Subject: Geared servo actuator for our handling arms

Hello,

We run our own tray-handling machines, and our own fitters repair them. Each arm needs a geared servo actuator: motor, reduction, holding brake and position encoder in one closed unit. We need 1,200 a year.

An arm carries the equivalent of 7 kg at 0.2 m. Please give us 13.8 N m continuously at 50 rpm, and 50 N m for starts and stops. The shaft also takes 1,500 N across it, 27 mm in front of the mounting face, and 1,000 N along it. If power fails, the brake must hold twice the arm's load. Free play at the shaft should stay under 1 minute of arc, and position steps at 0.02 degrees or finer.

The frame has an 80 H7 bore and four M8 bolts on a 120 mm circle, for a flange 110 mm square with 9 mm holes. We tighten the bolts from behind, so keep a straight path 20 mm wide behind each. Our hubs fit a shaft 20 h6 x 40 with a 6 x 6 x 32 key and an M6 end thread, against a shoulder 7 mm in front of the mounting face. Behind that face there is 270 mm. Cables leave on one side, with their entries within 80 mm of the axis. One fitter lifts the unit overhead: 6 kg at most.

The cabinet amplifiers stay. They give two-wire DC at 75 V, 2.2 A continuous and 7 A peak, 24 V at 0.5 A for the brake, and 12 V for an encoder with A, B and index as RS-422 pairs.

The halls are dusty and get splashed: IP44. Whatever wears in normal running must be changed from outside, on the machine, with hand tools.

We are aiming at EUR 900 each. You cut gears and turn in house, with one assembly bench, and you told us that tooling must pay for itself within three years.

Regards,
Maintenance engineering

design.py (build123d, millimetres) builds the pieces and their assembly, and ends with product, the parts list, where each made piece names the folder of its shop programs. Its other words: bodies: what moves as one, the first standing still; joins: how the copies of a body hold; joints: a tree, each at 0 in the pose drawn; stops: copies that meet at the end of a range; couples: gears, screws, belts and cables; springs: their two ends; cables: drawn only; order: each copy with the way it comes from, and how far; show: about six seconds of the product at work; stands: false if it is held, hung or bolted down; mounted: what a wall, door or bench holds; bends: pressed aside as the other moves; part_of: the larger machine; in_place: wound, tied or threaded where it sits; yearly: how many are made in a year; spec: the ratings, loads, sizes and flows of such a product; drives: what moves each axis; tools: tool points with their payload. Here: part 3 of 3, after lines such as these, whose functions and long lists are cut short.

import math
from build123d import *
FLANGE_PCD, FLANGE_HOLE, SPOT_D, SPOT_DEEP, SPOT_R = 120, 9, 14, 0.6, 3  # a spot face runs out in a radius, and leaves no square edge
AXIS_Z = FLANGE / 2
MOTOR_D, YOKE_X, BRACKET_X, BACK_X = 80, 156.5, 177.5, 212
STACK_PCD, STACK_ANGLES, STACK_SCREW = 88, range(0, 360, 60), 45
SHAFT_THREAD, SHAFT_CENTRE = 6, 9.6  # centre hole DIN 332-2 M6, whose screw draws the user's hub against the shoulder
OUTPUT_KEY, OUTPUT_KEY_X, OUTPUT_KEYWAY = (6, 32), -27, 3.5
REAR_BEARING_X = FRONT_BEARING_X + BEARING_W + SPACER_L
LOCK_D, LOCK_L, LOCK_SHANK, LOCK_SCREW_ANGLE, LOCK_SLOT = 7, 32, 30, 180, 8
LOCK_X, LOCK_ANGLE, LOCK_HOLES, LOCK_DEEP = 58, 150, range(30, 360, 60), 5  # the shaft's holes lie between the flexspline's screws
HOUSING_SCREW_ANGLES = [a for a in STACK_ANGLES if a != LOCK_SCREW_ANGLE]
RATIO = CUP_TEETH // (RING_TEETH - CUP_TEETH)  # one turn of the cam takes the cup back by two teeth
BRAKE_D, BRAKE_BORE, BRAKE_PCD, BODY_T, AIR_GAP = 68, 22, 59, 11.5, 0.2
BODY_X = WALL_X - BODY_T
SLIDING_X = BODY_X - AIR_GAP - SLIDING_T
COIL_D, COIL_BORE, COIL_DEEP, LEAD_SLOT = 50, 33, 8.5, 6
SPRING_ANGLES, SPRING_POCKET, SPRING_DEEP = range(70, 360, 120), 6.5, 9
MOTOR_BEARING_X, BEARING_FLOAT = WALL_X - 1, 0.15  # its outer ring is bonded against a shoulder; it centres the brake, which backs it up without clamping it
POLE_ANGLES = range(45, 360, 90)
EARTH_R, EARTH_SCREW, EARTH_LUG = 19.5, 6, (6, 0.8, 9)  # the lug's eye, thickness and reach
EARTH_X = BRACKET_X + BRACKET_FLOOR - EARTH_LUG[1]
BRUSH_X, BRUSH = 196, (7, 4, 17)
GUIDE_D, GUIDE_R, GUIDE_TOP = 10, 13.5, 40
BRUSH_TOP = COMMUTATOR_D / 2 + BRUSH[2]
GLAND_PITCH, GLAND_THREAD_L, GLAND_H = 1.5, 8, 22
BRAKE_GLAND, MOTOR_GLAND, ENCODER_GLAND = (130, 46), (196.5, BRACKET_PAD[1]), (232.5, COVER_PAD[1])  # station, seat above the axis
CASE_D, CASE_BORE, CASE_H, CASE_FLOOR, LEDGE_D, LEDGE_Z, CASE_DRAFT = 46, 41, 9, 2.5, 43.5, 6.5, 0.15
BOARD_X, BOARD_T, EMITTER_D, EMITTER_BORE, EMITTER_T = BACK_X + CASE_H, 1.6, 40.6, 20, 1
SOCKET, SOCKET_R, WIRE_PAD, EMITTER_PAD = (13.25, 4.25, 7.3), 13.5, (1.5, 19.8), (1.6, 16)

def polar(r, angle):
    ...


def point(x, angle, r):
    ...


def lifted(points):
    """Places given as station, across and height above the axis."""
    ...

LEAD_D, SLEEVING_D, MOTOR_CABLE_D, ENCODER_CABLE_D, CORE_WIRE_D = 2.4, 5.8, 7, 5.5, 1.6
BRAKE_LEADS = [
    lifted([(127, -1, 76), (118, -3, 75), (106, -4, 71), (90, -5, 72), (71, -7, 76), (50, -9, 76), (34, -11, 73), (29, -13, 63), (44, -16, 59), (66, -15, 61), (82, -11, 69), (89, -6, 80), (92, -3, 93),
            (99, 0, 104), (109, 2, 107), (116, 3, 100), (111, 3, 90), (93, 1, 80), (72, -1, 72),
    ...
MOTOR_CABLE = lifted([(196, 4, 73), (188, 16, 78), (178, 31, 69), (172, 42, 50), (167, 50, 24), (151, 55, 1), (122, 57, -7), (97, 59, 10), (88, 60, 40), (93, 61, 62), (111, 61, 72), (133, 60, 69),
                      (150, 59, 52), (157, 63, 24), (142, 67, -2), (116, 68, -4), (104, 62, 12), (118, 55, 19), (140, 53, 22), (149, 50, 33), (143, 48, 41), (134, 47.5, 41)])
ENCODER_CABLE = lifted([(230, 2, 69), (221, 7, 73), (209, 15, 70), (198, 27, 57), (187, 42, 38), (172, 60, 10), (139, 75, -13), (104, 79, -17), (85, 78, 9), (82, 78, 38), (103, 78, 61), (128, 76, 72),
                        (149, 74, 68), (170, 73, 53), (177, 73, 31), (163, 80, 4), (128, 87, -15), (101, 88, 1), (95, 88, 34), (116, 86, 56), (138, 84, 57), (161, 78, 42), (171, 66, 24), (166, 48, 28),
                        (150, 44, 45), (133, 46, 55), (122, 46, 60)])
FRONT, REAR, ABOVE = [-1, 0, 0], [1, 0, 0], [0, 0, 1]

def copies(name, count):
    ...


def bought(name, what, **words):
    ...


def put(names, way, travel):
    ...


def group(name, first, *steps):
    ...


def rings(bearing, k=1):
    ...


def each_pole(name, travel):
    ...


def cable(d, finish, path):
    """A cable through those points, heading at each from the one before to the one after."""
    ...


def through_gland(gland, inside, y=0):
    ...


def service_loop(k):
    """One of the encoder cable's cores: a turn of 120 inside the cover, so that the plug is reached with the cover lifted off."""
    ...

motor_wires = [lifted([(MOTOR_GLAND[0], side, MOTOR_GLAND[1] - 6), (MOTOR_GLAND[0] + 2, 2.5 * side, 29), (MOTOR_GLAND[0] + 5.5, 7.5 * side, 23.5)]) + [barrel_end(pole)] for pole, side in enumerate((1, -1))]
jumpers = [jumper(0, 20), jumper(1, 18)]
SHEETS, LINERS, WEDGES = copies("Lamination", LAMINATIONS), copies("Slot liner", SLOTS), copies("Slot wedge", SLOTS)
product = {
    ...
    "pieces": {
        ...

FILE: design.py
        **bought("Brake contact", "tinned crimp pin terminal, 5 A", material="brass", finish="steel", grams=0.3),
    },
    "bodies": {
        "frame": ["Gear housing-1"],
        "output": ["Output shaft-1", "Output key-1", *copies("Output bearing inner ring", 2), "Inner spacer-1", "Locknut-1", "Flexspline-1", "Clamp plate-1", *copies("Flexspline screw", 6)],
        "rotor": ["Motor shaft-1", *copies("Motor key", 2), *SHEETS, *copies("End insulator", 2), *LINERS, *WEDGES, "Armature winding-1", "Commutator-1", "Front bearing inner ring-1", "Tail bearing inner ring-1",
                  "Brake hub-1", "Friction disc-1", "Coupling hub-1", "Coupling slider-1", "Wave cam-1", "Wave bearing-1", "Wave bearing outer ring-1", "Circlip-1", "End washer-1", "End screw-1",
                  "Encoder hub-1", "Set screw-1", "Code disc-1"],
        "brake plate": ["Sliding plate-1"],
    },
    "joins": [
        ["Nameplate-1", "Gear housing-1", "glue"],
        ["Lock plug-1", "Gear housing-1", "press"],
        ["Output key-1", "Output shaft-1", "press"],
        *[[ring, "Output shaft-1", "press"] for ring in copies("Output bearing inner ring", 2)],
        ["Output seal-1", "Bearing retainer-1", "press"],
        ["Input seal-1", "Seal plate-1", "press"],
        *[[pin, "Gear housing-1", "press"] for pin in copies("Dowel", 2)],
        ["Wave bearing-1", "Wave cam-1", "press"],
        ["Circlip-1", "Coupling hub-1", "snap"],  # it is spread with pliers
        ["Housing circlip-1", "Gear housing-1", "snap"],  # it is closed with pliers
        ["Brake coil-1", "Brake body-1", "glue"],
        ["Front bearing outer ring-1", "Brake housing-1", "glue"],
        *[[key, "Motor shaft-1", "press"] for key in copies("Motor key", 2)],
        *[[part, "Motor shaft-1", "press"] for part in (*SHEETS, "Commutator-1", "Front bearing inner ring-1", "Tail bearing inner ring-1")],
        ["Armature winding-1", "Commutator-1", "solder"],
        *[[sheet, after, "press"] for sheet, after in zip(SHEETS, SHEETS[1:])],
        *[[part, "Armature winding-1", "glue"] for part in (*copies("End insulator", 2), *LINERS, *WEDGES)],  # the varnish
        *[[part, "Yoke-1", "glue"] for part in ("Magnet cage-1", *copies("Magnet", 4))],
        *[[pin, "Yoke-1", "press"] for pin in copies("Yoke pin", 2)],
        *[[clip, brass, "clamp"] for clip, brass in zip(copies("Brush terminal", 4), copies("Brush guide", 4))],
        *[[sleeve, brass, "overmould"] for sleeve, brass in zip(copies("Brush holder", 4), copies("Brush guide", 4))],
        *[[sleeve, "Brush bracket-1", "glue"] for sleeve in copies("Brush holder", 4)],
        ["Emitter board-1", "Encoder case-1", "glue"],
        ["Encoder mask-1", "Encoder case-1", "glue"],
        ["Code disc-1", "Encoder hub-1", "glue"],
        ["Board socket-1", "Encoder board-1", "solder"],
        # Thread locker on what turns
        *[[screw, "Output shaft-1", "glue"] for screw in ("Locknut-1", *copies("Flexspline screw", 6))],
        ["End screw-1", "Motor shaft-1", "glue"],
        ["Set screw-1", "Encoder hub-1", "glue"],
    ],
    "joints": [
        {"name": "output", "type": "hinge", "on": "frame", "moves": "output", "at": [REAR_BEARING_X, 0, AXIS_Z], "axis": REAR},
        {"name": "rotor", "type": "hinge", "on": "frame", "moves": "rotor", "at": [MOTOR_BEARING_X, 0, AXIS_Z], "axis": REAR},
        {"name": "brake", "type": "slide", "on": "frame", "moves": "brake plate", "at": [SLIDING_X, 0, AXIS_Z], "axis": REAR, "range": [0, AIR_GAP]},
    ],
    "stops": [{"joint": "brake", "at": 0, "between": ["Sliding plate-1", "Friction disc-1"]}, {"joint": "brake", "at": AIR_GAP, "between": ["Sliding plate-1", "Brake body-1"]}],
    "couples": [{"follows": "rotor", "drive": "output", "ratio": -RATIO, "between": ["Wave bearing outer ring-1", "Flexspline-1"]}],
    "bends": [["Flexspline-1", "Wave bearing outer ring-1"]],
    "springs": [{"copy": f"Brake spring-{k + 1}", "from": ["brake plate", point(BODY_X - AIR_GAP, a, BRAKE_PCD / 2)], "to": ["frame", point(BODY_X + SPRING_DEEP, a, BRAKE_PCD / 2)]} for k, a in enumerate(SPRING_ANGLES)],
    # 0.25 N m/A at 2.2 A and 2,500 rpm, 50:1, half of it lost to friction: 13.8 N m at 50 rpm. The peak, at 7 A, is an estimate.
    "drives": [{"joint": "output", "by": ["Magnet-1", "Armature winding-1"], "rated": 13.8, "peak": 50, "speed": 300, "brake": True}],
    "tools": [{"on": "Output shaft-1", "at": [OUTPUT_KEY_X, 0, AXIS_Z], "payload_kg": 7}],
    # Armature: 75 V, 2.2 A (7 A peak) from a four-quadrant amplifier in the machine's cabinet; motor plug, 3 x 0.75 mm2, white and black core to the upper brush terminals, jumpers to the opposite ones,
    # a pigtail from each guide's end contact to its brush; the green core earths the frame at a screw of its own. The amplifier limits and fuses the current.
    # Brake: 24 V, 0.42 A from the amplifier's brake output, which has the suppressor; two yellow leads to the coil.
    # Encoder: 12 V, 60 mA (170 mA at most) from the amplifier; encoder plug, screened 8-core cable to the board's socket (A, B and Z as RS-422 pairs); a step-down converter makes 5 V,
    # and two wires take it to the emitter board.
    # Stop: the button at the cabinet cuts armature and brake supply, and the springs close the brake.
    "cables": [
        *[cable(LEAD_D, "#f2cf0a plastic", lifted([(BODY_X + 4, y, COIL_D / 2), (BODY_X + 3, y, 31)]) + through_gland(BRAKE_GLAND, GLAND_THREAD_L, y) + lead) for y, lead in zip((-1.3, 1.3), BRAKE_LEADS)],
        cable(SLEEVING_D, "black rubber", through_gland(BRAKE_GLAND, GLAND_THREAD_L)[:-1]),  # both leads in one sleeve, which the gland grips and seals
        cable(MOTOR_CABLE_D, "black rubber", through_gland(MOTOR_GLAND, 6) + MOTOR_CABLE),
        *[cable(CORE_WIRE_D, colour, path) for colour, path in zip(("white plastic", "black plastic") * 2, motor_wires + jumpers)],
        cable(CORE_WIRE_D, "green plastic", lifted([(MOTOR_GLAND[0] + 1.5, 0, MOTOR_GLAND[1] - 6), (MOTOR_GLAND[0] + 3.5, 0, 31.5), (EARTH_X - 0.8, 0, EARTH_R + EARTH_LUG[2])])),
        *[cable(0.8, "copper", [point(BRUSH_X, a, r) for r in (BRUSH_TOP, GUIDE_TOP)]) for a in POLE_ANGLES],
        cable(ENCODER_CABLE_D, "black rubber", through_gland(ENCODER_GLAND, GLAND_THREAD_L) + ENCODER_CABLE),
        *[cable(0.9, f"{colour} plastic", service_loop(k)) for k, colour in enumerate(("white", "black", "brown", "blue", "red", "green", "yellow", "orange"))],
        *[cable(0.9, colour, lifted([(BACK_X + CASE_FLOOR + EMITTER_T + 0.4, math.copysign(EMITTER_PAD[0], y), EMITTER_PAD[1]), (BACK_X + CASE_FLOOR + 2, y, CASE_D / 2), (BOARD_X - 1, y, 27), (BOARD_X + 3, y, 26), (BOARD_X + BOARD_T + 0.5, math.copysign(WIRE_PAD[0], y), WIRE_PAD[1] + 0.5)]))
          for y, colour in ((0.6, "red plastic"), (-0.6, "black plastic"))],
    ],
    "order": [
        {"put": ["Gear housing-1"]},
        put("Housing circlip-1", REAR, 58),
        group("output spindle", "Output shaft-1", put(rings("Output bearing", 2), FRONT, 100), put("Inner spacer-1", FRONT, 88), put("Outer spacer-1", FRONT, 88),
              put(rings("Output bearing"), FRONT, 75), put("Locknut-1", FRONT, 60)),
        put("@output spindle", FRONT, 80),
        group("front cover", "Bearing retainer-1", put("Retainer O-ring-1", REAR, 8)),
        put("@front cover", FRONT, 60),
        put(copies("Retainer screw", 4), FRONT, 15),
        put("Output seal-1", FRONT, 50),
        put("Output key-1", ABOVE, 10),
        put("Flexspline-1", REAR, 50),
        put("Clamp plate-1", REAR, 50),
        put(copies("Flexspline screw", 6), REAR, 60),
        put(copies("Dowel", 2), REAR, 12),
        # Cup and ring are paired by their measure over pins. The ring carries both O-rings on its pilots.
        group("ring gear", "Circular spline-1", put("O-ring-1", FRONT, 9), put("O-ring-2", REAR, 4)),
        put("@ring gear", REAR, 27),

        # The sheets are locked together in the die, and go onto the shaft as one pack. The commutator is pressed on in a jig that takes a slot of the core and one of its riser.
        group("core", SHEETS[0], *[put(sheet, REAR, 2) for sheet in SHEETS[1:]]),
        group("armature", "Motor shaft-1", put("@core", REAR, 72), put("End insulator-1", FRONT, 65), put("End insulator-2", REAR, 48), put("Commutator-1", REAR, 42), put(LINERS, FRONT, 30),
              {"put": ["Armature winding-1"], "in_place": "wound"}, put(WEDGES, FRONT, 35), put(rings("Tail bearing"), REAR, 25)),
        # The magnets are magnetised after they are bonded.
        group("field", "Yoke-1", put("Yoke pin-1", FRONT, 7), put("Yoke pin-2", REAR, 7), put("Magnet cage-1", FRONT, 20), put(copies("Magnet", 4), REAR, 33)),
        *[group(f"brush holder {k}", f"Brush guide-{k}", put(f"Brush holder-{k}", [0, *polar(-1, a)], 25)) for k, a in enumerate(POLE_ANGLES, 1)],
        # Each cable is led through its gland before its terminals are crimped on, or its contacts go into their plug.
        group("brush end", "Brush bracket-1", put("Large gland-1", ABOVE, 12), put("Earth lug-1", FRONT, 30), put("Earth screw-1", FRONT, 36),
              *[put(f"@brush holder {k + 1}", [0, *polar(1, a)], 30) for k, a in enumerate(POLE_ANGLES)], put(copies("Brush terminal", 4), FRONT, 25), put("Wave washer-1", FRONT, 36)),
        # The brake is closed round a mandrel that centres its disc. Its leads are led out through the gland's hole first, and drawn after as it goes in.
        group("brake", "Brake body-1", put("Brake coil-1", FRONT, 12), put(copies("Brake spring", 3), FRONT, 12), put("Sliding plate-1", FRONT, 5), put(copies("Brake spacer", 3), FRONT, 8),
              put("Friction disc-1", FRONT, 5), put("Fixed plate-1", FRONT, 5), put(copies("Plate screw", 3), FRONT, 18)),
        group("partition", "Seal plate-1", put("Input seal-1", FRONT, 6), put("Plate O-ring-1", REAR, 5)),
        group("wave generator", "Wave cam-1", put(["Wave bearing-1", "Wave bearing outer ring-1"], REAR, 12), put("Coupling slider-1", FRONT, 8), put("Coupling hub-1", FRONT, 22), put("Circlip-1", REAR, 5)),
        group("motor", "Brake housing-1", put(rings("Front bearing"), FRONT, 33), put("@armature", REAR, 65), put("@field", REAR, 82), put("@brush end", REAR, 52), put(copies("Tie screw", 2), REAR, 70),
              put(copies("Motor key", 2), ABOVE, 6), put("Brake hub-1", FRONT, 46), put("@brake", FRONT, 48), put(copies("Brake screw", 3), FRONT, 40), put("Small gland-1", ABOVE, 12),
              put("@partition", FRONT, 28), put("@wave generator", FRONT, 23), put("End washer-1", FRONT, 5), put("End screw-1", FRONT, 14)),
        # With 24 V on the brake, the motor's tail is turned slowly as the wave bearing enters the cup. The output is left free, so that the teeth find their spaces.
        put("@motor", REAR, 37),
        *[{"put": [screw], "path": [[STACK_SCREW + 1, 0, 0], [0, *polar(30, a)]]} for screw, a in zip(copies("Housing screw", 5), HOUSING_SCREW_ANGLES)],
        {"put": ["Locking screw-1"], "path": [[LOCK_SHANK + 1, 0, 0], [0, *polar(30, LOCK_SCREW_ANGLE)]]},
        *each_pole("Brush", 32), *each_pole("Brush spring", 14), *each_pole("Brush contact", 5), *each_pole("Cap O-ring", 10), *each_pole("Brush cap", 8),
        put("Encoder case-1", REAR, 18),
        put("Emitter board-1", REAR, 15),
        group("code wheel", "Encoder hub-1", put("Code disc-1", REAR, 10)),
        put("@code wheel", REAR, 13),
        put("Set screw-1", ABOVE, 6),
        put("Encoder mask-1", REAR, 10),
        group("receiver", "Encoder board-1", put("Board socket-1", REAR, 5)),
        put("@receiver", REAR, 10),
        put(copies("Board screw", 2), REAR, 18),
        put("Cover gasket-1", REAR, 20),
        # The three channels are trimmed with the motor running, and the cable is plugged in with the cover held aside.
        group("rear cover", "Encoder cover-1", put("Small gland-2", ABOVE, 12)),
        put("@rear cover", REAR, 20),
        put(copies("Cover screw", 2), REAR, 40),
        put("Nameplate-1", ABOVE, 5),
        put("Lock plug-1", [0, *polar(1, LOCK_ANGLE)], 14),
        put(["Motor plug-1", "Encoder plug-1", *copies("Brake contact", 2)], FRONT, 5),
    ],
    "show": [{"move": {"brake": AIR_GAP}, "seconds": 0.4}, {"move": {"output": 360}, "seconds": 2}, {"move": {"output": 180}, "seconds": 1.2}, {"move": {"output": 270}, "seconds": 0.8},
             {"move": {"output": 0}, "seconds": 1.5}, {"move": {"brake": 0}, "seconds": 0.4}],
    "stands": False,
    "mounted": ["Gear housing-1"],
    "part_of": "machine axis",
    "spec": {
        "grams": 5000,
        "volts": 75, "watts": 165,
        "ip": 44,
        "mates": [["Gear housing-1", f"PCD {FLANGE_PCD}"], ["Output shaft-1", f"M{SHAFT_THREAD}"]],
        "loads": [{"joint": "output", "newton_metres": 50}, {"on": "Output shaft-1", "newtons": 1500, "way": [0, 0, -1], "at": [OUTPUT_KEY_X, 0, AXIS_Z]}],
    },
}
